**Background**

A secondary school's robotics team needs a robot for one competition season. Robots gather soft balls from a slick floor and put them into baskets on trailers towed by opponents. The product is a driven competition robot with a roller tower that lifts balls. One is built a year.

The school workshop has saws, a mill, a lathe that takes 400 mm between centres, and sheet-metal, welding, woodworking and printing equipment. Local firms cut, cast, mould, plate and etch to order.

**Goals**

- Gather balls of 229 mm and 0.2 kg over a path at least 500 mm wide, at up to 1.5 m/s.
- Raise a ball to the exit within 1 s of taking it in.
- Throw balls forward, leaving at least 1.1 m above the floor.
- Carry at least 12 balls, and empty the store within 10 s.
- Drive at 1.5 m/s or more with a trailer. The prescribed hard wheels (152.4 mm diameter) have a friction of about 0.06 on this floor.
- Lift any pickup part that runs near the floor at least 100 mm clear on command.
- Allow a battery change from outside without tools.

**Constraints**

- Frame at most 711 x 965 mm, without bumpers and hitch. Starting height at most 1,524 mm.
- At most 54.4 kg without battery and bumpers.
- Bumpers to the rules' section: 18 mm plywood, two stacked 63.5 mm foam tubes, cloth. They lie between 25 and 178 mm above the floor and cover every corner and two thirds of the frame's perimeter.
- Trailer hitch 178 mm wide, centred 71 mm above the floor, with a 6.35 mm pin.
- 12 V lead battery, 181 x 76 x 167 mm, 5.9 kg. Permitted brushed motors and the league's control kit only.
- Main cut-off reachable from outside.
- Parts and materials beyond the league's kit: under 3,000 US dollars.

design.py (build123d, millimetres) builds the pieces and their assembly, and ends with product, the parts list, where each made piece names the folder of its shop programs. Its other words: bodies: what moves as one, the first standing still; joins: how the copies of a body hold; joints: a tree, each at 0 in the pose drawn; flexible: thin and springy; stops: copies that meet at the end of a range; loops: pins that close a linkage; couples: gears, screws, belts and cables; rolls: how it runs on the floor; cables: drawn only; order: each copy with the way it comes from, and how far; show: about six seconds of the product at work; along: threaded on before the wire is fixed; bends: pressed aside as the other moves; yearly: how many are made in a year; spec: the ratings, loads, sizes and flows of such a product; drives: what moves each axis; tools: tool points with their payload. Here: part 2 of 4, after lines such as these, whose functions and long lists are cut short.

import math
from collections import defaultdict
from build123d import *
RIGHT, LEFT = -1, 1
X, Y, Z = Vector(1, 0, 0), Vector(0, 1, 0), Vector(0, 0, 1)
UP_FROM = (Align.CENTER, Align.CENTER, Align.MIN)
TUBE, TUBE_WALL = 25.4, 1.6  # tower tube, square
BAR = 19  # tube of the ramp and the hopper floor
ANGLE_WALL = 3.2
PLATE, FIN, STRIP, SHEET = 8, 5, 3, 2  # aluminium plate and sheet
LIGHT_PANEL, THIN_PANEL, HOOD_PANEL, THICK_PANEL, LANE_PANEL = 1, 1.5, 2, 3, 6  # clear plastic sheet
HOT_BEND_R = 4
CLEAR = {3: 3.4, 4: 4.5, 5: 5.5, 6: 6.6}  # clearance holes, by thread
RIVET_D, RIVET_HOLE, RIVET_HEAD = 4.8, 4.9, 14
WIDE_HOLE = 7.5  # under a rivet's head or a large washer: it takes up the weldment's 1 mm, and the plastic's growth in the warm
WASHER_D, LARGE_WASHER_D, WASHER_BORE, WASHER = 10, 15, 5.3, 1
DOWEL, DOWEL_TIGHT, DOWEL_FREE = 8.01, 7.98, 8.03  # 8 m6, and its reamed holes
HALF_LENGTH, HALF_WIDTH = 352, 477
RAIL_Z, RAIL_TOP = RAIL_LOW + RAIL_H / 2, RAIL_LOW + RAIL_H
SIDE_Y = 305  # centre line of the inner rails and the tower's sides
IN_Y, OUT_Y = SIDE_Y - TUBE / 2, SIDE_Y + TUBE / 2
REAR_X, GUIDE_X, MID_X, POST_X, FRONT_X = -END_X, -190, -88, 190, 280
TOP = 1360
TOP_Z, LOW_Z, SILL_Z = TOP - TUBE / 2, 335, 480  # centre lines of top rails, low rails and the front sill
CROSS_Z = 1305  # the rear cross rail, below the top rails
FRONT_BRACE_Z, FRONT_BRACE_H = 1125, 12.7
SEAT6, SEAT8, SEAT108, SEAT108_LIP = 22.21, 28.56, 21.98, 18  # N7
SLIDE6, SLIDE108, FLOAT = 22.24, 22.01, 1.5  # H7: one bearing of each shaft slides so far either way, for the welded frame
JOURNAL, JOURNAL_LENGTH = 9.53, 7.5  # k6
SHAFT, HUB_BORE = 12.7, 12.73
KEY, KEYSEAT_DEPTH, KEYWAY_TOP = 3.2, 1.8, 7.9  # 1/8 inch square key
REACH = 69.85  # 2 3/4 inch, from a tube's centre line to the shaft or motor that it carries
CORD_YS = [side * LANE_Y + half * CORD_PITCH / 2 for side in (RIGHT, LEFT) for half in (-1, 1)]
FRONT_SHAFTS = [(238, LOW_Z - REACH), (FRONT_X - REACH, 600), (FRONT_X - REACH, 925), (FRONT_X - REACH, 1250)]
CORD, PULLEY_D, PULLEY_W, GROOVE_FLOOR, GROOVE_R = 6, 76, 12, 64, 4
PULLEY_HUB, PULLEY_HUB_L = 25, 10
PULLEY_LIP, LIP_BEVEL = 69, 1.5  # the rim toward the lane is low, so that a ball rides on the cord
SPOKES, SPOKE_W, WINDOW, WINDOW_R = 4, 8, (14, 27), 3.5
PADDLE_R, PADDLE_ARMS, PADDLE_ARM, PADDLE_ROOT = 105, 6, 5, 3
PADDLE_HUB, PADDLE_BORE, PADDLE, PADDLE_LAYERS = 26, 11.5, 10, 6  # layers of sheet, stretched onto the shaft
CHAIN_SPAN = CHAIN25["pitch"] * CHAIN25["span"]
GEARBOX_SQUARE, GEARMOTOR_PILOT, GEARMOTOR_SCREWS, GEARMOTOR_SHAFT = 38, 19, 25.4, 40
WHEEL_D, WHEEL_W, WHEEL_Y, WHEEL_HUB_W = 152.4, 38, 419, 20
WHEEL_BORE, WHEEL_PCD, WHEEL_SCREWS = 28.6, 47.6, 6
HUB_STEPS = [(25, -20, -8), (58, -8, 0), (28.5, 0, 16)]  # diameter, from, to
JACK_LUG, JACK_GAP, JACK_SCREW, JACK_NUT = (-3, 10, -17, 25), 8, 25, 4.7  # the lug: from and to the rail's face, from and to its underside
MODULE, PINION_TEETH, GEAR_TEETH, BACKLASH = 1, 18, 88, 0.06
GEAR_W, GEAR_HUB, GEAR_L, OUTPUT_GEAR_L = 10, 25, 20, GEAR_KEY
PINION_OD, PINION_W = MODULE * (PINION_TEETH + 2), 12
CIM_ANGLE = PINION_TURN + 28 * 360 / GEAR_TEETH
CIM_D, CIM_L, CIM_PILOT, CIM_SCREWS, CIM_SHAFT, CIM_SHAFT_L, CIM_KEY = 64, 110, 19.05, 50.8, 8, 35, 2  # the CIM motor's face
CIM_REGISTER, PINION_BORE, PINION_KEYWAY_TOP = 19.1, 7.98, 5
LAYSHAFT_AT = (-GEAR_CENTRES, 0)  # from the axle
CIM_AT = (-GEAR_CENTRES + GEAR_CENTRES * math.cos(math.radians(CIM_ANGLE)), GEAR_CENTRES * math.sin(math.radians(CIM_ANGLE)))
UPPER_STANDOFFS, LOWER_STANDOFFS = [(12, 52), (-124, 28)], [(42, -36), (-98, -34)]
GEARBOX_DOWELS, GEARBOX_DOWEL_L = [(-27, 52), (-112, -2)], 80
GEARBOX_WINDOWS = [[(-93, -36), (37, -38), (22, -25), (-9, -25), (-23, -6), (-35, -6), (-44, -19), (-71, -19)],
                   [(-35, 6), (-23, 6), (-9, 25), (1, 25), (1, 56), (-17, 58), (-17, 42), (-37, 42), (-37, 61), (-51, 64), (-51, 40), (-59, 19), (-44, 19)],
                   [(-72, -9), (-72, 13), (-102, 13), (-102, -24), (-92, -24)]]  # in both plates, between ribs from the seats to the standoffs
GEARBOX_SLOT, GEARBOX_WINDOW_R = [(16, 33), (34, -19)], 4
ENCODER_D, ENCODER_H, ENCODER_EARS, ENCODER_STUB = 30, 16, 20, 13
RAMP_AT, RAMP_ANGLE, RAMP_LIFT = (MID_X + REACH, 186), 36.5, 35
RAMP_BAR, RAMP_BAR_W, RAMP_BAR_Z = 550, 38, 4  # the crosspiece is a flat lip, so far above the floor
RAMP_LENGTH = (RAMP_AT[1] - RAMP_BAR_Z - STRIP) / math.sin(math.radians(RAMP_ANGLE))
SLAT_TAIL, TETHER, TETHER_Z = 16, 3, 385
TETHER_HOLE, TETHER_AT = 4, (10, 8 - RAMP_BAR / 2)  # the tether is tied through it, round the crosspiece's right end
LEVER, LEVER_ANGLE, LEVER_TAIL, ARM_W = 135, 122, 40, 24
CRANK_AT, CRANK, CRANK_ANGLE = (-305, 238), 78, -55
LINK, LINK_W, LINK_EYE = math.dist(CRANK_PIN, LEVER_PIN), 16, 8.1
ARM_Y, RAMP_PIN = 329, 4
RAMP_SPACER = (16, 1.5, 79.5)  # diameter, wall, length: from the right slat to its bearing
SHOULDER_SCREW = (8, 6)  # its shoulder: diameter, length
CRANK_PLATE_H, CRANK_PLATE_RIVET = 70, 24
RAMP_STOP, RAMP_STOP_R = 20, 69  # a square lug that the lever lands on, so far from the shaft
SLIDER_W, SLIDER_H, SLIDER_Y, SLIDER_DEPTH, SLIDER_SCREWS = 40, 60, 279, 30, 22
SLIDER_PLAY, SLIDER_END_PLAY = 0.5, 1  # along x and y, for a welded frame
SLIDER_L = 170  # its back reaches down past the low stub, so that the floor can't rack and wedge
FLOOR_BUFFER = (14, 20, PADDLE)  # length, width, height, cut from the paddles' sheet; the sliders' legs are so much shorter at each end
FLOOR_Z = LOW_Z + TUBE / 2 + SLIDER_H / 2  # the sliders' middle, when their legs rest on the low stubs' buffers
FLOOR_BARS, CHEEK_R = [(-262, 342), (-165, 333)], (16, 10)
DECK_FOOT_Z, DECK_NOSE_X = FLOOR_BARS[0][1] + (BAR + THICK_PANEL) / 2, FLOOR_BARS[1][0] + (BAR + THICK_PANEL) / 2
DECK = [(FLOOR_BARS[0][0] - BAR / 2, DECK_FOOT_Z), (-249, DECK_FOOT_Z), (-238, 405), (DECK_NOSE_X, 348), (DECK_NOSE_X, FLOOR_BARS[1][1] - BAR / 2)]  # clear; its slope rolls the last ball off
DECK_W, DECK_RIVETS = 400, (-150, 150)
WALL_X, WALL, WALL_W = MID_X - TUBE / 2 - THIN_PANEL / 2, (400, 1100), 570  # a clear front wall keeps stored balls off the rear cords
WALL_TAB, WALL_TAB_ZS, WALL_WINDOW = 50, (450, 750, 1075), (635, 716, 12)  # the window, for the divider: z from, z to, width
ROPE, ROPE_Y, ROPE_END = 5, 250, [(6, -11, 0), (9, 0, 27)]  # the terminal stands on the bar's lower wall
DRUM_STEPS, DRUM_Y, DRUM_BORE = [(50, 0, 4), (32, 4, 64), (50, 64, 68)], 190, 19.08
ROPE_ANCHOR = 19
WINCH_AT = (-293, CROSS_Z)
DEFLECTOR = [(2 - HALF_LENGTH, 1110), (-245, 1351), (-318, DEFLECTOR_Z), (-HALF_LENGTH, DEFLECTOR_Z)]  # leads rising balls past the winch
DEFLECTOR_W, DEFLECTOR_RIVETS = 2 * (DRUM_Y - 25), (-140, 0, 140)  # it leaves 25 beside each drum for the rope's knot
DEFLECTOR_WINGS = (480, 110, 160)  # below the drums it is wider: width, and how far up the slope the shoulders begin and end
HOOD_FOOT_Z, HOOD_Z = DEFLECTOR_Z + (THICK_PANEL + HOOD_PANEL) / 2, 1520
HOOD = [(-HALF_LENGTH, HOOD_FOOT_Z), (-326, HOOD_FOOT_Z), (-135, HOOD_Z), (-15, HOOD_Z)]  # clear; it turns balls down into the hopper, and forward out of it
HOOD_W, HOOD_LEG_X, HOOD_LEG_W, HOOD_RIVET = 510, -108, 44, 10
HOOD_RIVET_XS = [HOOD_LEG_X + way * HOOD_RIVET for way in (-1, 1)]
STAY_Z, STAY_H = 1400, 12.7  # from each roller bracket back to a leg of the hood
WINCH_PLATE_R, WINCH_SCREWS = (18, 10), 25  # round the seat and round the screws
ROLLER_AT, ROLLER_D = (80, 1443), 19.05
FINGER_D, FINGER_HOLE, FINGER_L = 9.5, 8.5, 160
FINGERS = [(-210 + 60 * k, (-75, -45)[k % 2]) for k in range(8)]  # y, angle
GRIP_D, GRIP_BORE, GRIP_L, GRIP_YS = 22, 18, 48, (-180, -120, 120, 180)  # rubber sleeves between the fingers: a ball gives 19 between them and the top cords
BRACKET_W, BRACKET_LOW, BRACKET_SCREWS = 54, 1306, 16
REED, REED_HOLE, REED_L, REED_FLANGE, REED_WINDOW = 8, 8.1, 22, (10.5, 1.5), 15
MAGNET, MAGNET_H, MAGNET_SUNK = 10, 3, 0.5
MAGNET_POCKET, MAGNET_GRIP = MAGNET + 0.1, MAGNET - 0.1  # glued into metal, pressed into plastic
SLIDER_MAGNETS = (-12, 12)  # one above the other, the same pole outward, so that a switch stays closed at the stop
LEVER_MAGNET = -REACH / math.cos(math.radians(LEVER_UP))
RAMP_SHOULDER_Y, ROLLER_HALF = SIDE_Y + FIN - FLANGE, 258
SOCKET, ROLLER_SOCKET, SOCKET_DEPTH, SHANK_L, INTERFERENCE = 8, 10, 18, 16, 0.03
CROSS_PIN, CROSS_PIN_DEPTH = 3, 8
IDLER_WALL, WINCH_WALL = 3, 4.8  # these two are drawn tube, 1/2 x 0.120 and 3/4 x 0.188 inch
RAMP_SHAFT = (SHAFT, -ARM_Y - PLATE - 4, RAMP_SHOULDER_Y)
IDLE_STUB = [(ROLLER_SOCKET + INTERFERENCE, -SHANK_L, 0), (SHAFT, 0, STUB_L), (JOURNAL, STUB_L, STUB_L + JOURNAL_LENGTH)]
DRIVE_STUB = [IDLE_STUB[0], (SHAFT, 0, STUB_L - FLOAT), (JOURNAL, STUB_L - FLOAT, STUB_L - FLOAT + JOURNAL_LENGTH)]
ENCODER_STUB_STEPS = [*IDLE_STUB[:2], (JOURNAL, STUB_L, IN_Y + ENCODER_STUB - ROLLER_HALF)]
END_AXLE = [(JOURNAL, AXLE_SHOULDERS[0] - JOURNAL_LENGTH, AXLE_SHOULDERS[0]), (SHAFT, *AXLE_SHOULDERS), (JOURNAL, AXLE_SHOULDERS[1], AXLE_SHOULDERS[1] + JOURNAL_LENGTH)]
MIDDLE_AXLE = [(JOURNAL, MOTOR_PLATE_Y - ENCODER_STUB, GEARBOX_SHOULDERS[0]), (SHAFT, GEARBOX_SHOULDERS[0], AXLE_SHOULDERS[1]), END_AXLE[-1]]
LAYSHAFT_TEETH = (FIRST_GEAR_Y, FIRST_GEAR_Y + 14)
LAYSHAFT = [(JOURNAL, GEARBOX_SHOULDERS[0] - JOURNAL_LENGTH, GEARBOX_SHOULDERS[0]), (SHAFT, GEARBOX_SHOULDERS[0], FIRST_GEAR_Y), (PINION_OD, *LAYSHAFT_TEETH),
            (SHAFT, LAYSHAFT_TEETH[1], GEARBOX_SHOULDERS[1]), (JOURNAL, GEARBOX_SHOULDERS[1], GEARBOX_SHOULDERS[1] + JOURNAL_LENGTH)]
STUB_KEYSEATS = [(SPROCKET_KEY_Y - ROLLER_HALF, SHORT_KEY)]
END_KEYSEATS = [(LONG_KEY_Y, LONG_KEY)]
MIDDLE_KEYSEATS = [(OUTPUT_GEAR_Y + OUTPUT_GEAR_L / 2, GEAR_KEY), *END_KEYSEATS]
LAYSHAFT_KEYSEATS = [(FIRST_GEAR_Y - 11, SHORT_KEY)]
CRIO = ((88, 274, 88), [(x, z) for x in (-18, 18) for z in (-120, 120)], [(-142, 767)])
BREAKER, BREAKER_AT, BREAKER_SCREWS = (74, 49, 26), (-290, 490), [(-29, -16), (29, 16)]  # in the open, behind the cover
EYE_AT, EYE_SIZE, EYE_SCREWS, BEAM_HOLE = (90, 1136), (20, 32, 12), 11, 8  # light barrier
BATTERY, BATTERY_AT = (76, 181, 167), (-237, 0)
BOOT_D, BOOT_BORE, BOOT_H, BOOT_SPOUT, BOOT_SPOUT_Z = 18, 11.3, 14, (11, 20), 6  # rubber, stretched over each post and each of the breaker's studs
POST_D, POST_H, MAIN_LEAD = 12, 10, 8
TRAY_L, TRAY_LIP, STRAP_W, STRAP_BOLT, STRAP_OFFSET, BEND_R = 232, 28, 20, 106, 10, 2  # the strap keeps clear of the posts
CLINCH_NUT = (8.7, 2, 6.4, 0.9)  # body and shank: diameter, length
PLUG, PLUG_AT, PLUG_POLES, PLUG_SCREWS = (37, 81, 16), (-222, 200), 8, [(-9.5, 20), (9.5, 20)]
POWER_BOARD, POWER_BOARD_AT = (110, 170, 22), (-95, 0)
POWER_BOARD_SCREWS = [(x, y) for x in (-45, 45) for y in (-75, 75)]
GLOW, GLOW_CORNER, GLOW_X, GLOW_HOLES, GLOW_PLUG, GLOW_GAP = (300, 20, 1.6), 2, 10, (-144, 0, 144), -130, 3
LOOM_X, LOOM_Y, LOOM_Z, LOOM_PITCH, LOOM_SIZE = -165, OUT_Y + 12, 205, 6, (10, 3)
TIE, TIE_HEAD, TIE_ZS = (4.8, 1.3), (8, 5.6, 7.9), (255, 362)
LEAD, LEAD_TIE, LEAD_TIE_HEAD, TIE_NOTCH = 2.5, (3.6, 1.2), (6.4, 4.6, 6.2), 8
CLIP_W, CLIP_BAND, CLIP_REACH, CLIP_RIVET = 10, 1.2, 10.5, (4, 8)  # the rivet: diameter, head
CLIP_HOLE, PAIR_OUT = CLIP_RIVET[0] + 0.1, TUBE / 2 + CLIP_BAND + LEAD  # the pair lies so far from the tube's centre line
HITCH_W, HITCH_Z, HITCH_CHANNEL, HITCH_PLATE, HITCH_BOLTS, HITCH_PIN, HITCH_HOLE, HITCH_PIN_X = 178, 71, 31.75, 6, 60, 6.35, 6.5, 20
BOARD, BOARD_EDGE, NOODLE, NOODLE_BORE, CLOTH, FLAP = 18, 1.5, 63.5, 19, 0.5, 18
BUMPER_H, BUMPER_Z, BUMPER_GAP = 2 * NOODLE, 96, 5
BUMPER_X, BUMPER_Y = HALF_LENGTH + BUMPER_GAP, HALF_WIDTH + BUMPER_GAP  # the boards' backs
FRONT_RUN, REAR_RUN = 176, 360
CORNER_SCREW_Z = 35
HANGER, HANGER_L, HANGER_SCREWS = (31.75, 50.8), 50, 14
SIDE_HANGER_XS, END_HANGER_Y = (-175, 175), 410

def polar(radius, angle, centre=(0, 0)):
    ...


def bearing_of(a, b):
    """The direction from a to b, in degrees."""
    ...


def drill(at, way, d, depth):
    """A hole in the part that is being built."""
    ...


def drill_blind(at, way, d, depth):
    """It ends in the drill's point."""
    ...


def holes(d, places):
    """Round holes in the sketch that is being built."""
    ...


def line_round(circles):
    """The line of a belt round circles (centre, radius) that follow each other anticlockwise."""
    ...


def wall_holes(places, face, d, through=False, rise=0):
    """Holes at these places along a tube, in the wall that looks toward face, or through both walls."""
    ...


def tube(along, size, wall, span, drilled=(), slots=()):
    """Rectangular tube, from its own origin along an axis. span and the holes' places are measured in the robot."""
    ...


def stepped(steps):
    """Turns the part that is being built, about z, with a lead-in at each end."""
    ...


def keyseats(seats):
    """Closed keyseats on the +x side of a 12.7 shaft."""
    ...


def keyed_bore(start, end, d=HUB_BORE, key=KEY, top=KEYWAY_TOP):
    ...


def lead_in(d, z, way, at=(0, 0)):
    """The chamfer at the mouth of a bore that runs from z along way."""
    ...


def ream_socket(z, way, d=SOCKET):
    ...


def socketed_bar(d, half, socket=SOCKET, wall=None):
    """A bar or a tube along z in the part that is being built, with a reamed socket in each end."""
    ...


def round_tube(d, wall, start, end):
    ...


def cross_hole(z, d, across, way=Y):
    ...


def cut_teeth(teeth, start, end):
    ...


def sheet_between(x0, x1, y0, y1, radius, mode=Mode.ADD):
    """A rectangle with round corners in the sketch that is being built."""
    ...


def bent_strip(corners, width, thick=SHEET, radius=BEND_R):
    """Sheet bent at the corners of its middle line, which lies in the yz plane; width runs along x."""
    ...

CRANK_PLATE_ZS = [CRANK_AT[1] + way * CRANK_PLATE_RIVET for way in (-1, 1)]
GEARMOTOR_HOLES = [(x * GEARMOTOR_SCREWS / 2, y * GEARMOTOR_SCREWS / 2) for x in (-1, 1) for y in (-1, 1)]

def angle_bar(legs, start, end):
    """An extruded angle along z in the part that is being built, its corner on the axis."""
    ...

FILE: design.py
def make_paddle():
    with BuildPart() as paddle:
        with BuildSketch() as outline:
            Circle(PADDLE_HUB / 2)
            with PolarLocations(PADDLE_R / 2, PADDLE_ARMS):
                Rectangle(PADDLE_R, PADDLE_ARM)
            fillet([corner for corner in outline.vertices() if math.hypot(corner.X, corner.Y) < PADDLE_HUB], PADDLE_ROOT)
            holes(PADDLE_BORE, [(0, 0)])
        extrude(amount=PADDLE)
    return paddle.part


PULLEY_STEPS = [(PULLEY_D, -PULLEY_W / 2, PULLEY_W / 2), (PULLEY_HUB, PULLEY_W / 2, PULLEY_W / 2 + PULLEY_HUB_L)]
PULLEY_SCREW_Z = (PULLEY_W + PULLEY_HUB_L) / 2


def pulley_windows():
    with BuildSketch() as windows:
        Circle(WINDOW[1])
        Circle(WINDOW[0], mode=Mode.SUBTRACT)
        with PolarLocations(PULLEY_D / 4, SPOKES):
            Rectangle(PULLEY_D / 2, SPOKE_W, mode=Mode.SUBTRACT)
        fillet(windows.vertices(), WINDOW_R)
    return windows.sketch


def make_pulley():
    windows = pulley_windows()
    with BuildPart() as pulley:
        stepped(PULLEY_STEPS)
        with BuildSketch(Plane.XZ):
            with Locations((GROOVE_FLOOR / 2, 0)):
                SlotOverall(PULLEY_D / 2, 2 * GROOVE_R, align=(Align.MIN, Align.CENTER))
            lip, rim, face = PULLEY_LIP / 2, PULLEY_D / 2, -PULLEY_W / 2
            Polygon((lip - LIP_BEVEL, face), (rim, face), (rim, 0), (lip, 0), (lip, face + LIP_BEVEL), align=None)
        revolve(axis=Axis.Z, mode=Mode.SUBTRACT)
        extrude(windows, amount=PULLEY_W / 2, both=True, mode=Mode.SUBTRACT)
        drill((0, 0, -PULLEY_W / 2), Z, HUB_BORE, PULLEY_W + PULLEY_HUB_L)
        lead_in(HUB_BORE, -PULLEY_W / 2, Z)
        drill((0, 0, PULLEY_SCREW_Z), Y, 5, PULLEY_HUB / 2)
    return pulley.part


# ---------------------------------------------------------------- wheel drive

CIM_HOLES = [polar(CIM_SCREWS / 2, CIM_ANGLE + way * 90, CIM_AT) for way in (-1, 1)]


def gearbox_windows():
    with BuildSketch() as windows:
        for corners in GEARBOX_WINDOWS:
            Polygon(*corners, align=None)
        fillet(windows.vertices(), GEARBOX_WINDOW_R)
        add(Face(line_round([(at, GEARBOX_WINDOW_R) for at in GEARBOX_SLOT])))
    return windows.sketch


def gearbox_plate(axle_seat, layshaft_seat, dowel_hole, more):
    """Its origin is on the axle. Two dowels line the plates' seats up."""
    windows = gearbox_windows()
    with BuildPart() as plate:
        with BuildSketch():
            rim = [(LOWER_STANDOFFS[0], 10), (UPPER_STANDOFFS[0], 10), (CIM_AT, CIM_D / 2 + 1), (UPPER_STANDOFFS[1], 10), (LOWER_STANDOFFS[1], 10)]
            add(Face(line_round(rim)))
            add(windows, mode=Mode.SUBTRACT)
            holes(CLEAR[5], UPPER_STANDOFFS + LOWER_STANDOFFS)
            holes(axle_seat, [(0, 0)])
            holes(layshaft_seat, [LAYSHAFT_AT])
            holes(dowel_hole, GEARBOX_DOWELS)
            for d, places in more:
                holes(d, places)
        extrude(amount=PLATE)
        for d, at in ((axle_seat, (0, 0)), (layshaft_seat, LAYSHAFT_AT)):
            lead_in(d, 0, Z, at)
            lead_in(d, PLATE, -Z, at)
    return plate.part


def make_gearbox_back_plate():
    return gearbox_plate(SEAT8, SEAT6, DOWEL_TIGHT, [(40, [CIM_AT])])


def make_gearbox_motor_plate():
    """It slides onto the dowels and onto both bearings, up to their flanges."""
    return gearbox_plate(SLIDE6, SLIDE6, DOWEL_FREE, [(CIM_REGISTER, [CIM_AT]), (CLEAR[5], CIM_HOLES), (3, [(0, way * ENCODER_EARS) for way in (-1, 1)])])


def make_layshaft():
    with BuildPart() as shaft:
        stepped(LAYSHAFT)
        cut_teeth(PINION_TEETH, *LAYSHAFT_TEETH)
        keyseats(LAYSHAFT_KEYSEATS)
    return shaft.part


def make_middle_axle():
    with BuildPart() as axle:
        stepped(MIDDLE_AXLE)
        keyseats(MIDDLE_KEYSEATS)
    return axle.part


def make_end_axle():
    with BuildPart() as axle:
        stepped(END_AXLE)
        keyseats(END_KEYSEATS)
    return axle.part


WHEEL_HOLES = [polar(WHEEL_PCD / 2, 360 * k / WHEEL_SCREWS) for k in range(WHEEL_SCREWS)]
HUB_SCREW_Z = sum(HUB_STEPS[0][1:]) / 2


def make_wheel_hub():
    with BuildPart() as hub:
        stepped(HUB_STEPS)
        keyed_bore(HUB_STEPS[0][1], HUB_STEPS[-1][2])
        lead_in(HUB_BORE, HUB_STEPS[0][1], Z)
        for at in WHEEL_HOLES:
            drill((*at, 0), -Z, 5, -HUB_STEPS[1][1])
        drill((0, 0, HUB_SCREW_Z), Y, 5, HUB_STEPS[0][0] / 2)
    return hub.part


# ---------------------------------------------------------------- ramp


def make_ramp_slat():
    """Its foot is mitred, to stand on the flat crosspiece."""
    with BuildPart() as slat:
        add(tube(X, (BAR, BAR), TUBE_WALL, (-SLAT_TAIL, RAMP_LENGTH + BAR), wall_holes([0], Y, SHAFT + 0.1, True) + wall_holes([0], Z, RAMP_PIN, True)))
        back, up = polar(1, 90 + RAMP_ANGLE)
        split(bisect_by=Plane((SLAT_TAIL + RAMP_LENGTH, 0, 0), z_dir=(back, 0, up)))
    return slat.part


def make_ramp_crosspiece():
    with BuildPart() as lip:
        with BuildSketch():
            RectangleRounded(RAMP_BAR_W, RAMP_BAR, 3)
            holes(TETHER_HOLE, [TETHER_AT])
        extrude(amount=STRIP)
    return lip.part


def make_ramp_stop():
    with BuildPart() as stop:
        Box(RAMP_STOP, RAMP_STOP, PLATE, align=(Align.MIN, Align.CENTER, Align.MIN))
    return stop.part


LEVER_TURN = -(LEVER_ANGLE + RAMP_ANGLE)  # from the slats, about the shaft


def make_ramp_shaft():
    """+x runs along the slats."""
    with BuildPart() as shaft:
        with Locations((0, 0, RAMP_SHAFT[1])):
            Cylinder(SHAFT / 2, RAMP_SHAFT[2] - RAMP_SHAFT[1], align=UP_FROM)
        ream_socket(RAMP_SHOULDER_Y, -Z)
        for y in CORD_YS:
            cross_hole(y, RAMP_PIN, SHAFT)
        cross_hole(-ARM_Y - PLATE / 2, RAMP_PIN, SHAFT, Vector(*polar(1, LEVER_TURN + 90)))
    return shaft.part


def make_ramp_spacer():
    return round_tube(*RAMP_SPACER[:2], 0, RAMP_SPACER[2])


def make_lever():
    with BuildPart() as lever:
        with BuildSketch():
            with Locations(((LEVER - LEVER_TAIL) / 2, 0)):
                SlotCenterToCenter(LEVER + LEVER_TAIL, ARM_W)
            holes(HUB_BORE, [(0, 0)])
            holes(6, [(LEVER, 0)])
        extrude(amount=PLATE)
        cross_hole(PLATE / 2, RAMP_PIN, ARM_W)
        drill_blind((LEVER_MAGNET, 0, 0), Z, MAGNET_POCKET, MAGNET_H)
    return lever.part


def make_crank():
    with BuildPart() as crank:
        with BuildSketch():
            with Locations((CRANK / 2, 0)):
                SlotCenterToCenter(CRANK, ARM_W)
            holes(6, [(CRANK, 0)])
        extrude(amount=PLATE)
        keyed_bore(0, PLATE)
        drill((0, 0, PLATE / 2), Y, 4, ARM_W / 2)
    return crank.part


def make_link():
    with BuildPart() as link:
        with BuildSketch():
            with Locations((LINK / 2, 0)):
                SlotCenterToCenter(LINK, LINK_W)
            holes(LINK_EYE, [(0, 0), (LINK, 0)])
        extrude(amount=FIN)
    return link.part


def make_crank_plate():
    """Its origin is on the crank's axis."""
    with BuildPart() as plate:
        with BuildSketch():
            sheet_between(-HALF_LENGTH - CRANK_AT[0], GUIDE_X + TUBE / 2 - CRANK_AT[0], -CRANK_PLATE_H / 2, CRANK_PLATE_H / 2, 5)
            holes(GEARMOTOR_PILOT + 0.4, [(0, 0)])
            holes(CLEAR[5], GEARMOTOR_HOLES)
            holes(RIVET_HOLE + 0.1, [(REAR_X - CRANK_AT[0], z - CRANK_AT[1]) for z in CRANK_PLATE_ZS])
            with Locations(*[(GUIDE_X - CRANK_AT[0], z - CRANK_AT[1]) for z in CRANK_PLATE_ZS]):
                SlotOverall(WIDE_HOLE, CLEAR[5], mode=Mode.SUBTRACT)
        extrude(amount=FIN)
    return plate.part


# ---------------------------------------------------------------- hopper floor, winch and top roller

FLOOR_HALF = SLIDER_Y - FIN
SLIDER_HOLES = [(GUIDE_X, FLOOR_Z + way * SLIDER_SCREWS) for way in (-1, 1)]


def make_floor_bar():
    """The front one is turned a quarter, so that the deck's rivets go into its front."""
    ropes = wall_holes((-ROPE_Y, ROPE_Y), Z, ROPE_END[1][0] + 0.5) + wall_holes((-ROPE_Y, ROPE_Y), -Z, CLEAR[6])
    return tube(Y, (BAR, BAR), TUBE_WALL, (-FLOOR_HALF, FLOOR_HALF), ropes + wall_holes(DECK_RIVETS, Z, RIVET_HOLE))


def make_deck():
    (rear, _), (_, front) = FLOOR_BARS
    with BuildPart() as deck:
        bent_strip(DECK, DECK_W, THICK_PANEL, HOT_BEND_R)
        for y in DECK_RIVETS:
            drill((y, rear, DECK_FOOT_Z - THICK_PANEL / 2), Z, CLEAR[5], THICK_PANEL)
            drill((y, DECK_NOSE_X - THICK_PANEL / 2, front), Y, WIDE_HOLE, THICK_PANEL)
    return deck.part


WALL_HALF = IN_Y - THIN_PANEL / 2
WALL_LINE = [(-WALL_HALF, TUBE), (-WALL_HALF, 0), (WALL_HALF, 0), (WALL_HALF, TUBE)]


def make_hopper_wall():
    """+x points up, +z forward. Its tabs lie on the inner faces of the middle uprights."""
    with BuildPart() as wall:
        with BuildSketch():
            with Locations((WALL[0], 0)):
                Rectangle(WALL[1] - WALL[0], WALL_W, align=(Align.MIN, Align.CENTER))
            sheet_between(*WALL_WINDOW[:2], -WALL_WINDOW[2] / 2, WALL_WINDOW[2] / 2, 3, Mode.SUBTRACT)
        extrude(amount=THIN_PANEL / 2, both=True)
        with Locations(*[(z, 0, 0) for z in WALL_TAB_ZS]):
            bent_strip(WALL_LINE, WALL_TAB, THIN_PANEL, BEND_R)
        for z in WALL_TAB_ZS:
            for side in (RIGHT, LEFT):
                drill((z, side * IN_Y, MID_X - WALL_X), -Y * side, WIDE_HOLE, THIN_PANEL)
    return wall.part


def make_floor_cheek():
    with BuildPart() as cheek:
        with BuildSketch():
            add(Face(line_round([(at, CHEEK_R[0]) for at in FLOOR_BARS] + [(SLIDER_HOLES[1], CHEEK_R[1])])))
            holes(CLEAR[5], SLIDER_HOLES)
        extrude(amount=FIN)
    return cheek.part


SLIDER_FLOOR = IN_Y - SLIDER_END_PLAY - SLIDER_Y


def make_slider():
    """A channel along y that embraces three faces of its guide; +y points down, where only its back runs on."""
    with BuildPart() as slider:
        Box(SLIDER_W, SLIDER_H, SLIDER_FLOOR, align=UP_FROM)
        Box(SLIDER_W, SLIDER_H - 2 * FLOOR_BUFFER[2], SLIDER_DEPTH, align=UP_FROM)  # the legs, which meet the buffers
        with Locations((0, 0, SLIDER_FLOOR)):
            Box(TUBE + 2 * SLIDER_PLAY, SLIDER_H, SLIDER_DEPTH, align=UP_FROM, mode=Mode.SUBTRACT)
        with Locations((0, SLIDER_H / 2, 0)):
            Box(SLIDER_W, SLIDER_L - SLIDER_H, SLIDER_FLOOR, align=(Align.CENTER, Align.MIN, Align.MIN))
        for way in (-1, 1):
            drill((0, way * SLIDER_SCREWS, 0), Z, 5, SLIDER_FLOOR)
        for y in SLIDER_MAGNETS:
            drill_blind((0, y, SLIDER_FLOOR), -Z, MAGNET_GRIP, MAGNET_H + MAGNET_SUNK)
    return slider.part


def make_floor_buffer():
    """It stands on a tube, beside the guide; its corner is cut off to clear the weld."""
    length, width, height = FLOOR_BUFFER
    with BuildPart() as buffer:
        with BuildSketch(Plane.XZ):
            Polygon((4, 0), (length, 0), (length, height), (0, height), (0, 4), align=None)
        extrude(amount=width / 2, both=True)
    return buffer.part


def make_winch_shaft():
    with BuildPart() as shaft:
        socketed_bar(ROLLER_D, ROLLER_HALF, ROLLER_SOCKET, WINCH_WALL)
        cross_hole(ROLLER_HALF - CROSS_PIN_DEPTH, CROSS_PIN, ROLLER_D)
    return shaft.part


def deflector_wings():
    """Their corners on one side, across and up the slope."""
    width, begin, end = DEFLECTOR_WINGS
    return [(width / 2, 0), (width / 2, begin), (DEFLECTOR_W / 2, end)]


def make_deflector():
    slope = Plane((0, *DEFLECTOR[0]), x_dir=X, z_dir=(0, *polar(1, bearing_of(*DEFLECTOR[:2]) + 90)))
    with BuildPart() as deflector:
        bent_strip(DEFLECTOR, DEFLECTOR_W, THICK_PANEL, HOT_BEND_R)
        with BuildSketch(slope):
            Polygon(*deflector_wings(), *[(-x, y) for x, y in deflector_wings()[::-1]], align=None)
        extrude(amount=THICK_PANEL / 2, both=True)
        for y in DEFLECTOR_RIVETS:
            drill((y, REAR_X, CROSS_Z + TUBE / 2), Z, CLEAR[5], THICK_PANEL)
    return deflector.part


HOOD_HALF = IN_Y - HOOD_PANEL / 2
HOOD_LEGS = [(-HOOD_HALF, TOP - TUBE), (-HOOD_HALF, HOOD_Z), (HOOD_HALF, HOOD_Z), (HOOD_HALF, TOP - TUBE)]
HOOD_LEG_HOLES = [(x, TOP_Z) for x in HOOD_RIVET_XS] + [(HOOD_LEG_X, STAY_Z)]


def make_hood():
    """Its foot lies on the deflector's; a leg at each side of its roof comes down inside a top rail."""
    with BuildPart() as hood:
        bent_strip(HOOD, HOOD_W, HOOD_PANEL, HOT_BEND_R)
        with Locations(Location((0, HOOD_LEG_X, 0), (0, 0, 90))):
            bent_strip(HOOD_LEGS, HOOD_LEG_W, HOOD_PANEL, HOT_BEND_R)
        for y in DEFLECTOR_RIVETS:
            drill((y, REAR_X, HOOD_FOOT_Z - HOOD_PANEL / 2), Z, CLEAR[5], HOOD_PANEL)
        for x, z in HOOD_LEG_HOLES:
            drill((-IN_Y, x, z), X, WIDE_HOLE, 2 * IN_Y)
    return hood.part


def make_hood_stay():
    with BuildPart() as stay:
        with BuildSketch():
            with Locations(((HOOD_LEG_X + ROLLER_AT[0]) / 2, 0)):
                SlotOverall(ROLLER_AT[0] - HOOD_LEG_X + 2 * STAY_H, STAY_H)
            holes(RIVET_HOLE, [(HOOD_LEG_X, 0)])
            holes(CLEAR[5], [(ROLLER_AT[0], 0)])
        extrude(amount=STRIP)
    return stay.part


DRUM_L = DRUM_STEPS[-1][2]


def make_drum():
    with BuildPart() as drum:
        stepped(DRUM_STEPS)
        drill((0, 0, 0), Z, DRUM_BORE, DRUM_L)
        lead_in(DRUM_BORE, 0, Z)
        drill((0, 0, DRUM_L / 2), Y, 5, DRUM_STEPS[1][0] / 2)
        drill((ROPE_ANCHOR, 0, 0), Z, ROPE + 0.5, DRUM_STEPS[0][2])  # the rope is knotted behind it
    return drum.part


def winch_plate(seat):
    """+x points up to the top rail."""
    with BuildPart() as plate:
        with BuildSketch():
            screws = [(TOP_Z - WINCH_AT[1], way * WINCH_SCREWS) for way in (-1, 1)]
            add(Face(line_round([((0, 0), WINCH_PLATE_R[0])] + [(at, WINCH_PLATE_R[1]) for at in screws])))
            holes(seat, [(0, 0)])
            holes(5, screws)
        extrude(amount=PLATE)
        lead_in(seat, PLATE, -Z)
    return plate.part


def make_winch_plate():
    return winch_plate(SEAT6)


def make_floating_winch_plate():
    return winch_plate(SLIDE6)


def make_roller():
    with BuildPart() as roller:
        socketed_bar(ROLLER_D, ROLLER_HALF, ROLLER_SOCKET)
        for y, angle in FINGERS:
            cross_hole(y, FINGER_HOLE, ROLLER_D, Vector(*polar(1, ROLLER_TURN - angle)))
        cross_hole(ROLLER_HALF - CROSS_PIN_DEPTH, CROSS_PIN, ROLLER_D)
    return roller.part


def make_drive_stub():
    with BuildPart() as stub:
        stepped(DRIVE_STUB)
        keyseats(STUB_KEYSEATS)
        cross_hole(-CROSS_PIN_DEPTH, CROSS_PIN, SHAFT)
    return stub.part


def make_idle_stub():
    with BuildPart() as stub:
        stepped(IDLE_STUB)
    return stub.part


def make_encoder_stub():
    with BuildPart() as stub:
        stepped(ENCODER_STUB_STEPS)
    return stub.part


def make_finger():
    with BuildPart() as finger:
        Cylinder(FINGER_D / 2, FINGER_L)
    return finger.part


def roller_bracket(seat, encoder_ears=()):
    """+x points down to the top rail."""
    with BuildPart() as bracket:
        with BuildSketch():
            drop = ROLLER_AT[1] - TOP_Z
            sheet_between(-BRACKET_W / 2, ROLLER_AT[1] - BRACKET_LOW, -BRACKET_W / 2, BRACKET_W / 2, 5)
            with Locations(*[(drop / 2 + 8, way * BRACKET_SCREWS) for way in (-1, 1)]):
                SlotOverall(48, 8, mode=Mode.SUBTRACT)
            holes(seat, [(0, 0)])
            holes(5, [(drop, way * BRACKET_SCREWS) for way in (-1, 1)] + [(ROLLER_AT[1] - STAY_Z, 0)])
            for x in encoder_ears:
                holes(3, [(x, 0)])
        extrude(amount=PLATE)
        lead_in(seat, PLATE, -Z)
    return bracket.part


def make_roller_bracket():
    return roller_bracket(SEAT6, (-ENCODER_EARS, ENCODER_EARS))


def make_floating_roller_bracket():
    return roller_bracket(SLIDE6)


def top_motor_for(shaft):
    """A gearmotor stands on the left top rail, one chain's span from its shaft, toward the middle upright."""
    z = TOP_Z + REACH
    return (shaft[0] + math.copysign(math.sqrt(CHAIN_SPAN ** 2 - (z - shaft[1]) ** 2), MID_X - shaft[0]), z)


FRONT_MOTOR_AT = (FRONT_SHAFTS[0][0], FRONT_SHAFTS[0][1] + CHAIN_SPAN)
WINCH_MOTOR_AT, ROLLER_MOTOR_AT = top_motor_for(WINCH_AT), top_motor_for(ROLLER_AT)
WINCH_TURN, ROLLER_TURN = bearing_of(WINCH_AT, WINCH_MOTOR_AT), bearing_of(ROLLER_AT, ROLLER_MOTOR_AT)


# ---------------------------------------------------------------- bumpers: x along the run, y outward from the board's back

NOODLE_Y = BOARD + NOODLE / 2
SIDE_RUN, FRONT_RUN_SPAN, REAR_RUN_SPAN = (-BUMPER_X, BUMPER_X), (0, FRONT_RUN), (0, REAR_RUN)


def mitres(span, out=0):
    """A plane at 45 degrees at each corner of a run; an end at 0 stays square."""
    return [Plane((corner + math.copysign(out, corner), 0, 0), z_dir=(-math.copysign(1, corner), 1, 0)) for corner in span if corner]


def bumper_board(start, end, hangers, corners=()):
    with BuildPart() as board:
        with BuildSketch(Plane.YZ.offset(start)):
            RectangleRounded(BOARD, BUMPER_H, BOARD_EDGE, align=(Align.MIN, Align.CENTER))
        extrude(amount=end - start)
        for x in [hanger + way * HANGER_SCREWS for hanger in hangers for way in (-1, 1)]:
            drill((x, 0, 0), Y, 2.8, BOARD)
        for z in (-CORNER_SCREW_Z, CORNER_SCREW_Z):
            for x in corners:
                drill((x, 0, z), Y, 3.2, BOARD)
                with Locations(Plane((x, BOARD, z), z_dir=-Y)):
                    Cone(3.1, 1.6, 1.5, align=UP_FROM, mode=Mode.SUBTRACT)
            if not corners:
                drill_blind((end, BOARD / 2, z), -X, 2.1, 24)
    return board.part


def make_side_board():
    return bumper_board(-BUMPER_X - BOARD, BUMPER_X + BOARD, SIDE_HANGER_XS, [way * (BUMPER_X + BOARD / 2) for way in (-1, 1)])


def make_front_board():
    return bumper_board(0, FRONT_RUN, [FRONT_RUN - BUMPER_Y + END_HANGER_Y])


def make_rear_board():
    return bumper_board(0, REAR_RUN, [REAR_RUN - BUMPER_Y + END_HANGER_Y])

def noodle(span):
    with BuildPart() as foam:
        start = span[0] and span[0] - 2 * NOODLE
        with BuildSketch(Plane.YZ.offset(start)):
            Circle(NOODLE / 2)
            Circle(NOODLE_BORE / 2, mode=Mode.SUBTRACT)
        extrude(amount=span[1] + 2 * NOODLE - start)
        for plane in mitres(span, NOODLE_Y):
            split(bisect_by=plane)
    return foam.part


def make_side_foam():
    return noodle(SIDE_RUN)


def make_front_foam():
    return noodle(FRONT_RUN_SPAN)


def make_rear_foam():
    return noodle(REAR_RUN_SPAN)


def bumper_cloth(span):
    """Wrapped round foam and board, with a flap on the board's back at top and bottom."""
    out, flap = CLOTH / 2, BUMPER_H / 2 - FLAP
    start, top, front = span[0] and span[0] - 2 * NOODLE, BUMPER_H / 2 + out, BOARD + NOODLE + out
    with BuildLine(Plane.YZ.offset(start)) as wrap:
        FilletPolyline((-out, flap), (-out, top), (front, top), (front, -top), (-out, -top), (-out, -flap), radius=[r + out for r in (BOARD_EDGE, NOODLE / 2, NOODLE / 2, BOARD_EDGE)])
    strips = Shell.extrude(wrap.wire(), X * (span[1] + 2 * NOODLE - start)).faces()
    for plane in mitres(span):
        strips = [strip.split(plane) for strip in strips]
    with BuildPart() as cloth:
        for way in (-1, 1):
            add(Solid.thicken(Shell(strips), way * out))
    return cloth.part


def make_side_cloth():
    return bumper_cloth(SIDE_RUN)


def make_front_cloth():
    return bumper_cloth(FRONT_RUN_SPAN)


def make_rear_cloth():
    return bumper_cloth(REAR_RUN_SPAN)


def make_end_cloth():
    with BuildPart() as cloth:
        with BuildSketch() as outline:
            with Locations((-CLOTH, 0)):
                Rectangle(BOARD + NOODLE + 2 * CLOTH, BUMPER_H + 2 * CLOTH, align=(Align.MIN, Align.CENTER))
            fillet(outline.vertices().group_by(Axis.X)[-1], NOODLE / 2 + CLOTH)
            fillet(outline.vertices().group_by(Axis.X)[0], BOARD_EDGE + CLOTH)
        extrude(amount=CLOTH)
    return cloth.part


HANGER_BOLT, HANGER_DROP = BUMPER_GAP + TUBE / 2, RAIL_TOP + ANGLE_WALL - BUMPER_Z


def make_hanger():
    """Its x leg lies on the rail, its y leg hangs down behind the board."""
    with BuildPart() as hanger:
        angle_bar(HANGER, -HANGER_L / 2, HANGER_L / 2)
        drill((HANGER_BOLT, 0, 0), Y, CLEAR[6], ANGLE_WALL)
        for way in (-1, 1):
            with Locations(Plane((ANGLE_WALL, HANGER_DROP, way * HANGER_SCREWS), z_dir=X)):
                CounterSinkHole(2.1, 4.1, ANGLE_WALL, counter_sink_angle=90)
    return hanger.part


def make_underglow_board():
    with BuildPart() as board:
        with BuildSketch():
            RectangleRounded(*GLOW[:2], GLOW_CORNER)
            holes(3.2, [(x, 0) for x in GLOW_HOLES])
        extrude(amount=GLOW[2])
    return board.part


# ---------------------------------------------------------------- bought parts


def rod(d, start, end, at=(0, 0), mode=Mode.ADD):
    """A cylinder along z in the part that is being built."""
    with Locations((*at, start)):
        Cylinder(d / 2, end - start, align=UP_FROM, mode=mode)


def hexagon(across, start, end, mode=Mode.ADD):
    with BuildSketch(Plane.XY.offset(start), mode=Mode.PRIVATE) as outline:
        RegularPolygon(across / 2, 6, major_radius=False)
    extrude(outline.sketch, amount=end - start, mode=mode)


def make_button_screw(d, length):
    head, height, socket = {3: (5.7, 1.65, 2), 4: (7.6, 2.2, 2.5), 5: (9.5, 2.75, 3)}[d]
    with BuildPart() as screw:
        with BuildSketch(Plane.XZ):
            with BuildLine():
                Polyline((0.2 * head, height), (0, height), (0, -length), (0.38 * d, -length), (d / 2, 0.12 * d - length), (d / 2, 0), (head / 2, 0), (head / 2, 0.15 * height))
                RadiusArc((head / 2, 0.15 * height), (0.2 * head, height), -0.6 * head)
            make_face()
        revolve(axis=Axis.Z)
        hexagon(socket, 0.4 * height, height, Mode.SUBTRACT)
    return screw.part


def make_cap_screw(d, length):
    head, socket = {5: (8.5, 4), 6: (10, 5)}[d]
    with BuildPart() as screw:
        stepped([(d, -length, 0), (head, 0, d)])
        hexagon(socket, d / 2, d, Mode.SUBTRACT)
    return screw.part


def make_set_screw(d, length):
    with BuildPart() as screw:
        stepped([(d, -length, 0)])
        hexagon(d / 2, -0.4 * d, 0, Mode.SUBTRACT)
    return screw.part


def make_lock_nut(d):
    across, height, over = {5: (8, 4.7, 6.2), 6: (10, 5.2, 7)}[d]
    with BuildPart() as nut:
        hexagon(across, 0, height)
        rod(0.94 * across, height, over)
        rod(d, 0, over, mode=Mode.SUBTRACT)
    return nut.part


def make_jack_screw():
    with BuildPart() as screw:
        stepped([(5, -JACK_SCREW, 0)])
        hexagon(8, 0, 3.5)
    return screw.part


def make_jack_nut():
    with BuildPart() as nut:
        hexagon(8, 0, JACK_NUT)
        rod(5, 0, JACK_NUT, mode=Mode.SUBTRACT)
    return nut.part


def make_thumb_screw():
    with BuildPart() as screw:
        stepped([(5, -10, 0), (10, 0, 7.5), (20, 7.5, 11.5)])
    return screw.part


def make_washer(d):
    return round_tube(d, (d - WASHER_BORE) / 2, 0, WASHER)


def make_dowel(length):
    with BuildPart() as dowel:
        rod(DOWEL, 0, length)
        chamfer(dowel.edges().filter_by(GeomType.CIRCLE), 0.8)
    return dowel.part


def make_clinch_nut():
    with BuildPart() as nut:
        rod(CLINCH_NUT[0], 0, CLINCH_NUT[1])
        rod(CLINCH_NUT[2], -CLINCH_NUT[3], 0)
        rod(5, -CLINCH_NUT[3], CLINCH_NUT[1], mode=Mode.SUBTRACT)
    return nut.part


SQUARE_CORNERS = [((x * TUBE / 2, y * TUBE / 2), 0.02) for x, y in ((-1, -1), (1, -1), (1, 1), (-1, 1))]


def tie_round(corners, strap, head, head_at):
    """Drawn tight round circles (centre, radius), its tail cut flush. The head stands on the strap, toward +y."""
    with BuildPart() as tie:
        with BuildSketch():
            add(Face(line_round([(at, r + strap[1]) for at, r in corners])))
            add(Face(line_round(corners)), mode=Mode.SUBTRACT)
        extrude(amount=strap[0] / 2, both=True)
        with Locations(head_at):
            Box(*head, align=(Align.CENTER, Align.MIN, Align.CENTER))
    return tie.part


def make_cable_tie():
    """Round the loom and the left middle upright."""
    right, back = LOOM_X + LOOM_PITCH * (LOOM_SIZE[0] - 1), LOOM_Y + LOOM_PITCH * (LOOM_SIZE[1] - 1)
    corners = [((MID_X + x, SIDE_Y + y), r) for (x, y), r in SQUARE_CORNERS[:3]] + [(at, LOOM_PITCH / 2) for at in ((right, back), (LOOM_X, back), (LOOM_X, LOOM_Y))]
    return tie_round(corners, TIE, TIE_HEAD, ((LOOM_X + right) / 2, back + LOOM_PITCH / 2))


def make_lead_tie():
    """Round a tube and a pair of leads on its -x face."""
    return tie_round([((-PAIR_OUT, -CLIP_REACH), LEAD)] + SQUARE_CORNERS[1:], LEAD_TIE, LEAD_TIE_HEAD, (0, TUBE / 2 + 0.1))


def make_brace_tie():
    """Round the front brace and three leads on its -y face."""
    corners = [((x * FRONT_BRACE_H / 2, y), 0.02) for x, y in ((1, 0), (1, STRIP), (-1, STRIP), (-1, 0))] + [((way * LEAD, -LEAD / 2), LEAD / 2) for way in (-1, 1)]
    return tie_round(corners, LEAD_TIE, LEAD_TIE_HEAD, (0, STRIP + 0.1))


def make_clip(d):
    """A P-clip, drawn closed: its rivet stands on the origin, the lead runs along y."""
    eye = (CLIP_REACH, CLIP_BAND + d / 2)
    with BuildPart() as clip:
        with BuildSketch(Plane.XZ):
            with Locations(eye):
                Circle(d / 2 + CLIP_BAND)
            with Locations((-CLIP_W / 2, 0)):
                Rectangle(CLIP_REACH + CLIP_W / 2, 2 * CLIP_BAND, align=Align.MIN)
            holes(d, [eye])
        extrude(amount=CLIP_W / 2, both=True)
        drill((0, 0, 0), Z, 4.4, 2 * CLIP_BAND)
    return clip.part


def make_wood_screw(d, length):
    with BuildPart() as screw:
        with BuildSketch(Plane.XZ):
            Polygon((0, -length), (0.15, -length), (d / 2, 1.2 * d - length), (d / 2, -d / 2), (d, 0), (0, 0), align=None)
        revolve(axis=Axis.Z)
        for turn in (0, 90):
            Box(d, 0.2 * d, 0.6 * d, rotation=(0, 0, turn), mode=Mode.SUBTRACT)
    return screw.part


def make_shoulder_screw():
    with BuildPart() as screw:
        stepped([(6, -PLATE, 0), (SHOULDER_SCREW[0] - 0.02, 0, SHOULDER_SCREW[1]), (13, SHOULDER_SCREW[1], SHOULDER_SCREW[1] + 5.5)])
        hexagon(4, SHOULDER_SCREW[1] + 2.5, SHOULDER_SCREW[1] + 5.5, Mode.SUBTRACT)
    return screw.part


def make_rivet(grip, d=RIVET_D, head=RIVET_HEAD):
    """A blind rivet with a dome head, as set."""
    r, rim = d / 2, head / 2
    with BuildPart() as rivet:
        with BuildSketch(Plane.XZ):
            with BuildLine():
                Polyline((1.2, 1.8), (1.2, 0.5), (0, 0.5), (0, -grip - 4.5), (r, -grip - 4.5), (r + 1, -grip - 2), (r + 1, -grip), (r, -grip), (r, 0), (rim, 0), (rim, 0.5))
                RadiusArc((rim, 0.5), (1.2, 1.8), -0.4 * rim ** 2)
            make_face()
        revolve(axis=Axis.Z)
    return rivet.part


def make_spring_pin(d, length):
    with BuildPart() as pin:
        Cylinder(d / 2, length)
        Cylinder(0.3 * d, length, mode=Mode.SUBTRACT)
        Box(d, 0.15 * d, length, align=(Align.MIN, Align.CENTER, Align.CENTER), mode=Mode.SUBTRACT)
    return pin.part


def make_key(length):
    with BuildPart() as key:
        with BuildSketch(Plane.YZ.offset(SHAFT / 2 - KEYSEAT_DEPTH)):
            SlotOverall(length, KEY - 0.025, rotation=90)
        extrude(amount=KEY - 0.025)
    return key.part


def make_staple():
    with BuildPart() as staple:
        with BuildSketch(Plane.XZ):
            with Locations((0, 0.65)):
                Rectangle(12.8, 10, align=(Align.CENTER, Align.MAX))
            Rectangle(11.5, 10, align=(Align.CENTER, Align.MAX), mode=Mode.SUBTRACT)
        extrude(amount=0.475, both=True)
    return staple.part


def make_standoff(across, length):
    with BuildPart() as standoff:
        rod(across, 0, length)
        drill((0, 0, 0), Z, 5, 15)
        drill((0, 0, length), -Z, 5, 15)
    return standoff.part


def make_board_spacer():
    with BuildPart() as spacer:
        rod(6, 0, GLOW_GAP)
        rod(3.2, 0, GLOW_GAP, mode=Mode.SUBTRACT)
    return spacer.part


def make_rope_terminal():
    with BuildPart() as terminal:
        stepped(ROPE_END)
    return terminal.part


def make_hitch_pin():
    with BuildPart() as pin:
        stepped([(HITCH_PIN, -HITCH_CHANNEL - 8, 0), (11, 0, 6)])
        with Locations(Plane.YZ * Pos(0, 14)):
            Torus(11, 1)
        with Locations((0, HITCH_PIN / 2 - 0.7, -HITCH_CHANNEL - 1.3)):
            Sphere(1.2)  # the sprung ball that keeps it in
    return pin.part


def ball_row(size, play, mode=Mode.ADD):
    bore, outside, width, _, flange = size
    with Locations((0, 0, flange - width / 2)):
        Torus((bore + 0.3 * (outside - bore)) / 2, width / 4 + play, mode=mode)


def make_inner_ring(size):
    """The flange's inner face lies on z = 0."""
    bore, outside, width, flange_d, flange = size
    with BuildPart() as ring:
        rod(bore + 0.3 * (outside - bore), flange - width, flange)
        rod(bore, flange - width, flange, mode=Mode.SUBTRACT)
        ball_row(size, 0)
    return ring.part


def make_outer_ring(size):
    bore, outside, width, flange_d, flange = size
    with BuildPart() as ring:
        rod(outside, flange - width, 0)
        if flange:
            rod(flange_d, 0, flange)
        rod(bore + 0.3 * (outside - bore) + 0.1, flange - width, flange, mode=Mode.SUBTRACT)
        rod(outside - 3, flange - 0.3, flange, mode=Mode.SUBTRACT)  # the shield or the cage lies back
        ball_row(size, 0.05, Mode.SUBTRACT)
    return ring.part


GEAR_EYES = (18, [polar(27, 60 * k) for k in range(6)])


def gear_screw_z(length):
    return (GEAR_W + length) / 2


def make_gear(length):
    with BuildPart() as gear:
        stepped([(MODULE * (GEAR_TEETH + 2), 0, GEAR_W), (GEAR_HUB, GEAR_W, length)])
        cut_teeth(GEAR_TEETH, 0, GEAR_W)
        keyed_bore(0, length)
        lead_in(HUB_BORE, 0, Z)
        for at in GEAR_EYES[1]:
            drill((*at, 0), Z, GEAR_EYES[0], GEAR_W)
        drill((0, 0, gear_screw_z(length)), Y, 5, GEAR_HUB / 2)
    return gear.part


def make_motor_pinion():
    with BuildPart() as pinion:
        stepped([(PINION_OD, 0, PINION_W)])
        cut_teeth(PINION_TEETH, 0, PINION_W)
        keyed_bore(0, PINION_W, PINION_BORE, CIM_KEY, PINION_KEYWAY_TOP)
        lead_in(PINION_BORE, 0, Z)
    return pinion.part


def make_roller_sleeve():
    """Before it is stretched onto the roller."""
    return round_tube(GRIP_D, (GRIP_D - GRIP_BORE) / 2, -GRIP_L / 2, GRIP_L / 2)


def pitch_radius(chain):
    return chain["pitch"] / 2 / math.sin(math.pi / chain["teeth"])


def sprocket_screw_z(chain):
    return (chain["length"]) / 2


def make_sprocket(chain):
    """ANSI B29.1 teeth about z = 0, a gap and the keyway on +x, the hub toward +z."""
    pitch, seat, half = pitch_radius(chain), 0.53 * chain["roller"], chain["tooth"] / 2
    with BuildPart() as sprocket:
        with BuildSketch():
            Circle(pitch + 0.25 * chain["pitch"])
            with PolarLocations(pitch, chain["teeth"]):
                Circle(seat, mode=Mode.SUBTRACT)
                Polygon((-0.4 * seat, -0.9 * seat), (1.3 * seat, -1.7 * seat), (1.3 * seat, 1.7 * seat), (-0.4 * seat, 0.9 * seat), align=None, mode=Mode.SUBTRACT)
        extrude(amount=half, both=True)
        rod(chain["hub"], half, chain["length"] - half)
        keyed_bore(-half, chain["length"] - half)
        drill((0, 0, sprocket_screw_z(chain)), Y, 5, chain["hub"] / 2)
    return sprocket.part


def make_chain(chain):
    """A closed loop round two equal sprockets, at the origin and along +x."""
    r, step, span = pitch_radius(chain), 360 / chain["teeth"], chain["pitch"] * chain["span"]
    run = r * math.cos(math.radians(step / 2))
    pins = [((k + 0.5) * chain["pitch"], way * run) for k in range(chain["span"]) for way in (-1, 1)]
    pins += [polar(r, start + (k + 0.5) * step, (x, 0)) for x, start in ((0, 90), (span, -90)) for k in range(chain["teeth"] // 2)]
    with BuildPart() as loop:
        with BuildSketch(Plane.XY.offset(chain["inside"] / 2), Plane.XY.offset(-chain["outside"] / 2)):
            with Locations((span / 2, 0)):
                SlotCenterToCenter(span, 2 * r + chain["height"])
                SlotCenterToCenter(span, 2 * r - chain["height"], mode=Mode.SUBTRACT)
        extrude(amount=(chain["outside"] - chain["inside"]) / 2)
        with Locations(*pins):
            Cylinder(chain["roller"] / 2, chain["inside"])
            Cylinder(chain["pin"] / 2, chain["over"])
    return loop.part


def make_cord(shafts):
    """A welded loop round the lowest and the highest pulley, and over any that stands out behind them."""
    r = (GROOVE_FLOOR + CORD) / 2
    corners = [shafts[0], shafts[-1]] + ([shafts[1]] if shafts[0][0] != shafts[1][0] else [])
    line = line_round([((x - shafts[0][0], z - shafts[0][1]), r) for x, z in corners])
    with BuildPart() as cord:
        with BuildSketch(Plane(line @ 0, z_dir=line % 0)):
            Circle(CORD / 2)
        sweep(path=line)
    return cord.part


def make_wheel():
    """The season's hard plastic wheel; its hub face lies on z = 0."""
    with BuildPart() as wheel:
        with BuildSketch(Plane.XY.offset(WHEEL_HUB_W / 2)):
            Circle(WHEEL_D / 2)
            Circle(WHEEL_D / 2 - 7, mode=Mode.SUBTRACT)
        extrude(amount=WHEEL_W / 2, both=True)
        fillet(wheel.edges().filter_by(GeomType.CIRCLE).group_by(SortBy.RADIUS)[-1], 2)
        with BuildSketch():
            Circle(32)
            with PolarLocations(50, WHEEL_SCREWS):
                Rectangle(42, 9)
            holes(WHEEL_BORE, [(0, 0)])
            holes(5.2, WHEEL_HOLES)
        extrude(amount=WHEEL_HUB_W)
    return wheel.part


CIM_LEADS = [(CIM_D / 2 + 3, way * 7, 8 - CIM_L) for way in (-1, 1)]


def make_cim_stator():
    """The face lies on z = 0, the shaft points to +z, the leads leave on +x."""
    with BuildPart() as motor:
        stepped([(CIM_D, -CIM_L, 0), (CIM_PILOT, 0, 2.5)])
        with Locations((CIM_D / 2 - 2, 0, CIM_LEADS[0][2])):
            Box(10, 24, 10)  # grommet
        rod(CIM_SHAFT + 0.1, -20, 2.5, mode=Mode.SUBTRACT)
        for way in (-1, 1):
            drill((0, way * CIM_SCREWS / 2, 0), -Z, 5, 10)
    return motor.part


def keyed_shaft(d, length, key, key_from):
    with BuildPart() as shaft:
        stepped([(d, -19.9, length)])
        with Locations((0, 0, key_from)):
            Box(d / 2 + 0.43 * key, key - 0.025, length - key_from - 1, align=(Align.MIN, Align.CENTER, Align.MIN))
    return shaft.part


def make_cim_rotor():
    return keyed_shaft(CIM_SHAFT, CIM_SHAFT_L, CIM_KEY, 18)


def gearmotor_leads(size):
    """Plus, minus, and the encoder's socket."""
    gearbox, can_d, can_l = size
    return [(can_d / 2 + 3, y, 14 - gearbox - can_l) for y in (-7, 7, 0)]


def make_gearmotor(size):
    """The face lies on z = 0, the shaft points to +z."""
    gearbox, can_d, can_l = size
    with BuildPart() as motor:
        with BuildSketch():
            RectangleRounded(GEARBOX_SQUARE, GEARBOX_SQUARE, 4)
        extrude(amount=-gearbox)
        rod(GEARMOTOR_PILOT, 0, 2)
        stepped([(can_d, -gearbox - can_l, -gearbox)])
        with Locations((can_d / 2 - 2, 0, gearmotor_leads(size)[0][2])):
            Box(10, 20, 10)  # terminal block
        rod(SHAFT + 0.1, -20, 2, mode=Mode.SUBTRACT)
        for at in GEARMOTOR_HOLES:
            drill((*at, 0), -Z, 5, 10)
    return motor.part


def make_gearmotor_shaft():
    return keyed_shaft(SHAFT, GEARMOTOR_SHAFT, KEY, 8)


ENCODER_SOCKET, ENCODER_HUB, ENCODER_SCREW_Z = ENCODER_D / 2 + 4, 17, 9


def make_encoder_housing():
    """Its ears lie on x, its socket on +y."""
    with BuildPart() as housing:
        with BuildSketch():
            SlotCenterToCenter(2 * ENCODER_EARS, 9)
            holes(3.2, [(way * ENCODER_EARS, 0) for way in (-1, 1)])
        extrude(amount=3)
        rod(ENCODER_D, 0, ENCODER_H)
        with Locations((0, ENCODER_SOCKET - 4, ENCODER_H / 2)):
            Box(14, 8, 8)
        rod(ENCODER_D - 6, 1.5, ENCODER_H - 2, mode=Mode.SUBTRACT)
        rod(JOURNAL + 1, 0, 2, mode=Mode.SUBTRACT)
        drill((0, 0, ENCODER_SCREW_Z), -Y, 4, ENCODER_D)  # for the hub's set screw
    return housing.part


def make_encoder_disc():
    with BuildPart() as disc:
        rod(ENCODER_HUB, 2, 12.5)
        rod(ENCODER_D - 7, 4, 5)
        rod(JOURNAL + 0.03, 2, 12.5, mode=Mode.SUBTRACT)
        drill((0, 0, ENCODER_SCREW_Z), -Y, 3, ENCODER_HUB)
    return disc.part


def case(size, screws, d=4):
    """A unit's case in the part that is being built, tapped from its underside."""
    with BuildSketch(mode=Mode.PRIVATE) as outline:
        RectangleRounded(*size[:2], 3)
    extrude(outline.sketch, amount=size[2])
    for at in screws:
        drill((*at, 0), Z, d, max(2 * d, 8))


def terminals_of(size):
    """A motor controller's screws: supply plus and minus below, motor plus and minus above, then the signal socket."""
    x, y = size[0] / 4, size[1] / 2 - 6
    return [(-x, -y), (x, -y), (-x, y), (x, y), (0, -y)]


def make_motor_controller(unit):
    size, screws, _ = unit
    with BuildPart() as controller:
        case(size, screws)
        fan = 0.55 * size[1]
        with Locations((0, 0, size[2])):
            Box(fan, fan, 10, align=UP_FROM)
        rod(fan - 3, size[2] + 3, size[2] + 10, mode=Mode.SUBTRACT)
        rod(fan / 2, size[2], size[2] + 9)
        for at in terminals_of(size):
            rod(7, size[2], size[2] + 2, at)
    return controller.part


def make_crio():
    size, screws, _ = CRIO
    with BuildPart() as controller:
        case(size, screws)
        with Locations((0, -35, size[2])):
            with GridLocations(0, 24, 1, 8):
                Box(size[0] - 12, 2, 60, mode=Mode.SUBTRACT)  # between the eight module slots
    return controller.part


def make_plain_unit(unit):
    size, screws, _ = unit
    with BuildPart() as box:
        case(size, screws)
        chamfer(box.edges().group_by(Axis.Z)[-1], 1.5)
    return box.part


BATTERY_POSTS = [(25, way * 70) for way in (1, -1)]  # plus, minus
BREAKER_STUDS = [(-24, 12), (24, -12)]
POWER_STUDS = [(-40, -72), (-10, -72)]
POWER_OUTLETS = [(x, -54 + 14 * k) for x in (-44, 44) for k in range(10)]


def make_battery():
    with BuildPart() as battery:
        Box(*BATTERY, align=UP_FROM)
        chamfer(battery.edges().group_by(Axis.Z)[-1], 2)
        for at in BATTERY_POSTS:
            rod(POST_D, BATTERY[2], BATTERY[2] + POST_H, at)
    return battery.part


def make_battery_plug():
    """The battery's half lies on -y, the robot's half on +y."""
    with BuildPart() as plug:
        case(PLUG, PLUG_SCREWS, 3)
        chamfer(plug.edges().group_by(Axis.Z)[-1], 2)
    return plug.part


def make_main_breaker():
    with BuildPart() as breaker:
        case(BREAKER, BREAKER_SCREWS, 5)
        for at in BREAKER_STUDS:
            rod(POST_D, BREAKER[2], BREAKER[2] + POST_H, at)
        rod(12, BREAKER[2], BREAKER[2] + 16)  # trip button
    return breaker.part


def make_terminal_boot():
    """The lead leaves along +x."""
    spout = (0, 0, BOOT_SPOUT_Z)
    with BuildPart() as boot:
        rod(BOOT_D, 0, BOOT_H)
        fillet(boot.edges().group_by(Axis.Z)[-1], 2)
        with Locations(Plane(spout, z_dir=X)):
            Cylinder(BOOT_SPOUT[0] / 2, BOOT_SPOUT[1], align=UP_FROM)
        drill(spout, X, MAIN_LEAD, BOOT_SPOUT[1])
        rod(BOOT_BORE, 0, POST_H + 0.5, mode=Mode.SUBTRACT)
    return boot.part


def make_reed_switch():
    """A barrel with a flange, which lies on z = 0; the lead leaves on +z."""
    with BuildPart() as switch:
        stepped([(REED, -REED_L, 0), (REED_FLANGE[0], 0, REED_FLANGE[1])])
    return switch.part


def make_magnet():
    with BuildPart() as magnet:
        rod(MAGNET, 0, MAGNET_H)
        chamfer(magnet.edges().filter_by(GeomType.CIRCLE), 0.15)
    return magnet.part


def make_power_board():
    with BuildPart() as board:
        case(POWER_BOARD, POWER_BOARD_SCREWS, 5)
        for at in POWER_STUDS:
            rod(POST_D, POWER_BOARD[2], POWER_BOARD[2] + POST_H, at)
        with Locations(*[(*at, POWER_BOARD[2]) for at in POWER_OUTLETS]):
            Box(16, 12, POST_H, align=UP_FROM)  # lever terminals
        with Locations((0, 9, POWER_BOARD[2])):
            with GridLocations(30, 26, 2, 5):
                Box(22, 8, 18, align=UP_FROM)  # branch breakers
    return board.part


def make_light_barrier():
    with BuildPart() as eye:
        case(EYE_SIZE, [(0, way * EYE_SCREWS) for way in (-1, 1)], 3)
        drill((0, 0, 0), Z, BEAM_HOLE - 1, 1)  # lens
    return eye.part


LAMP_BODY = 40
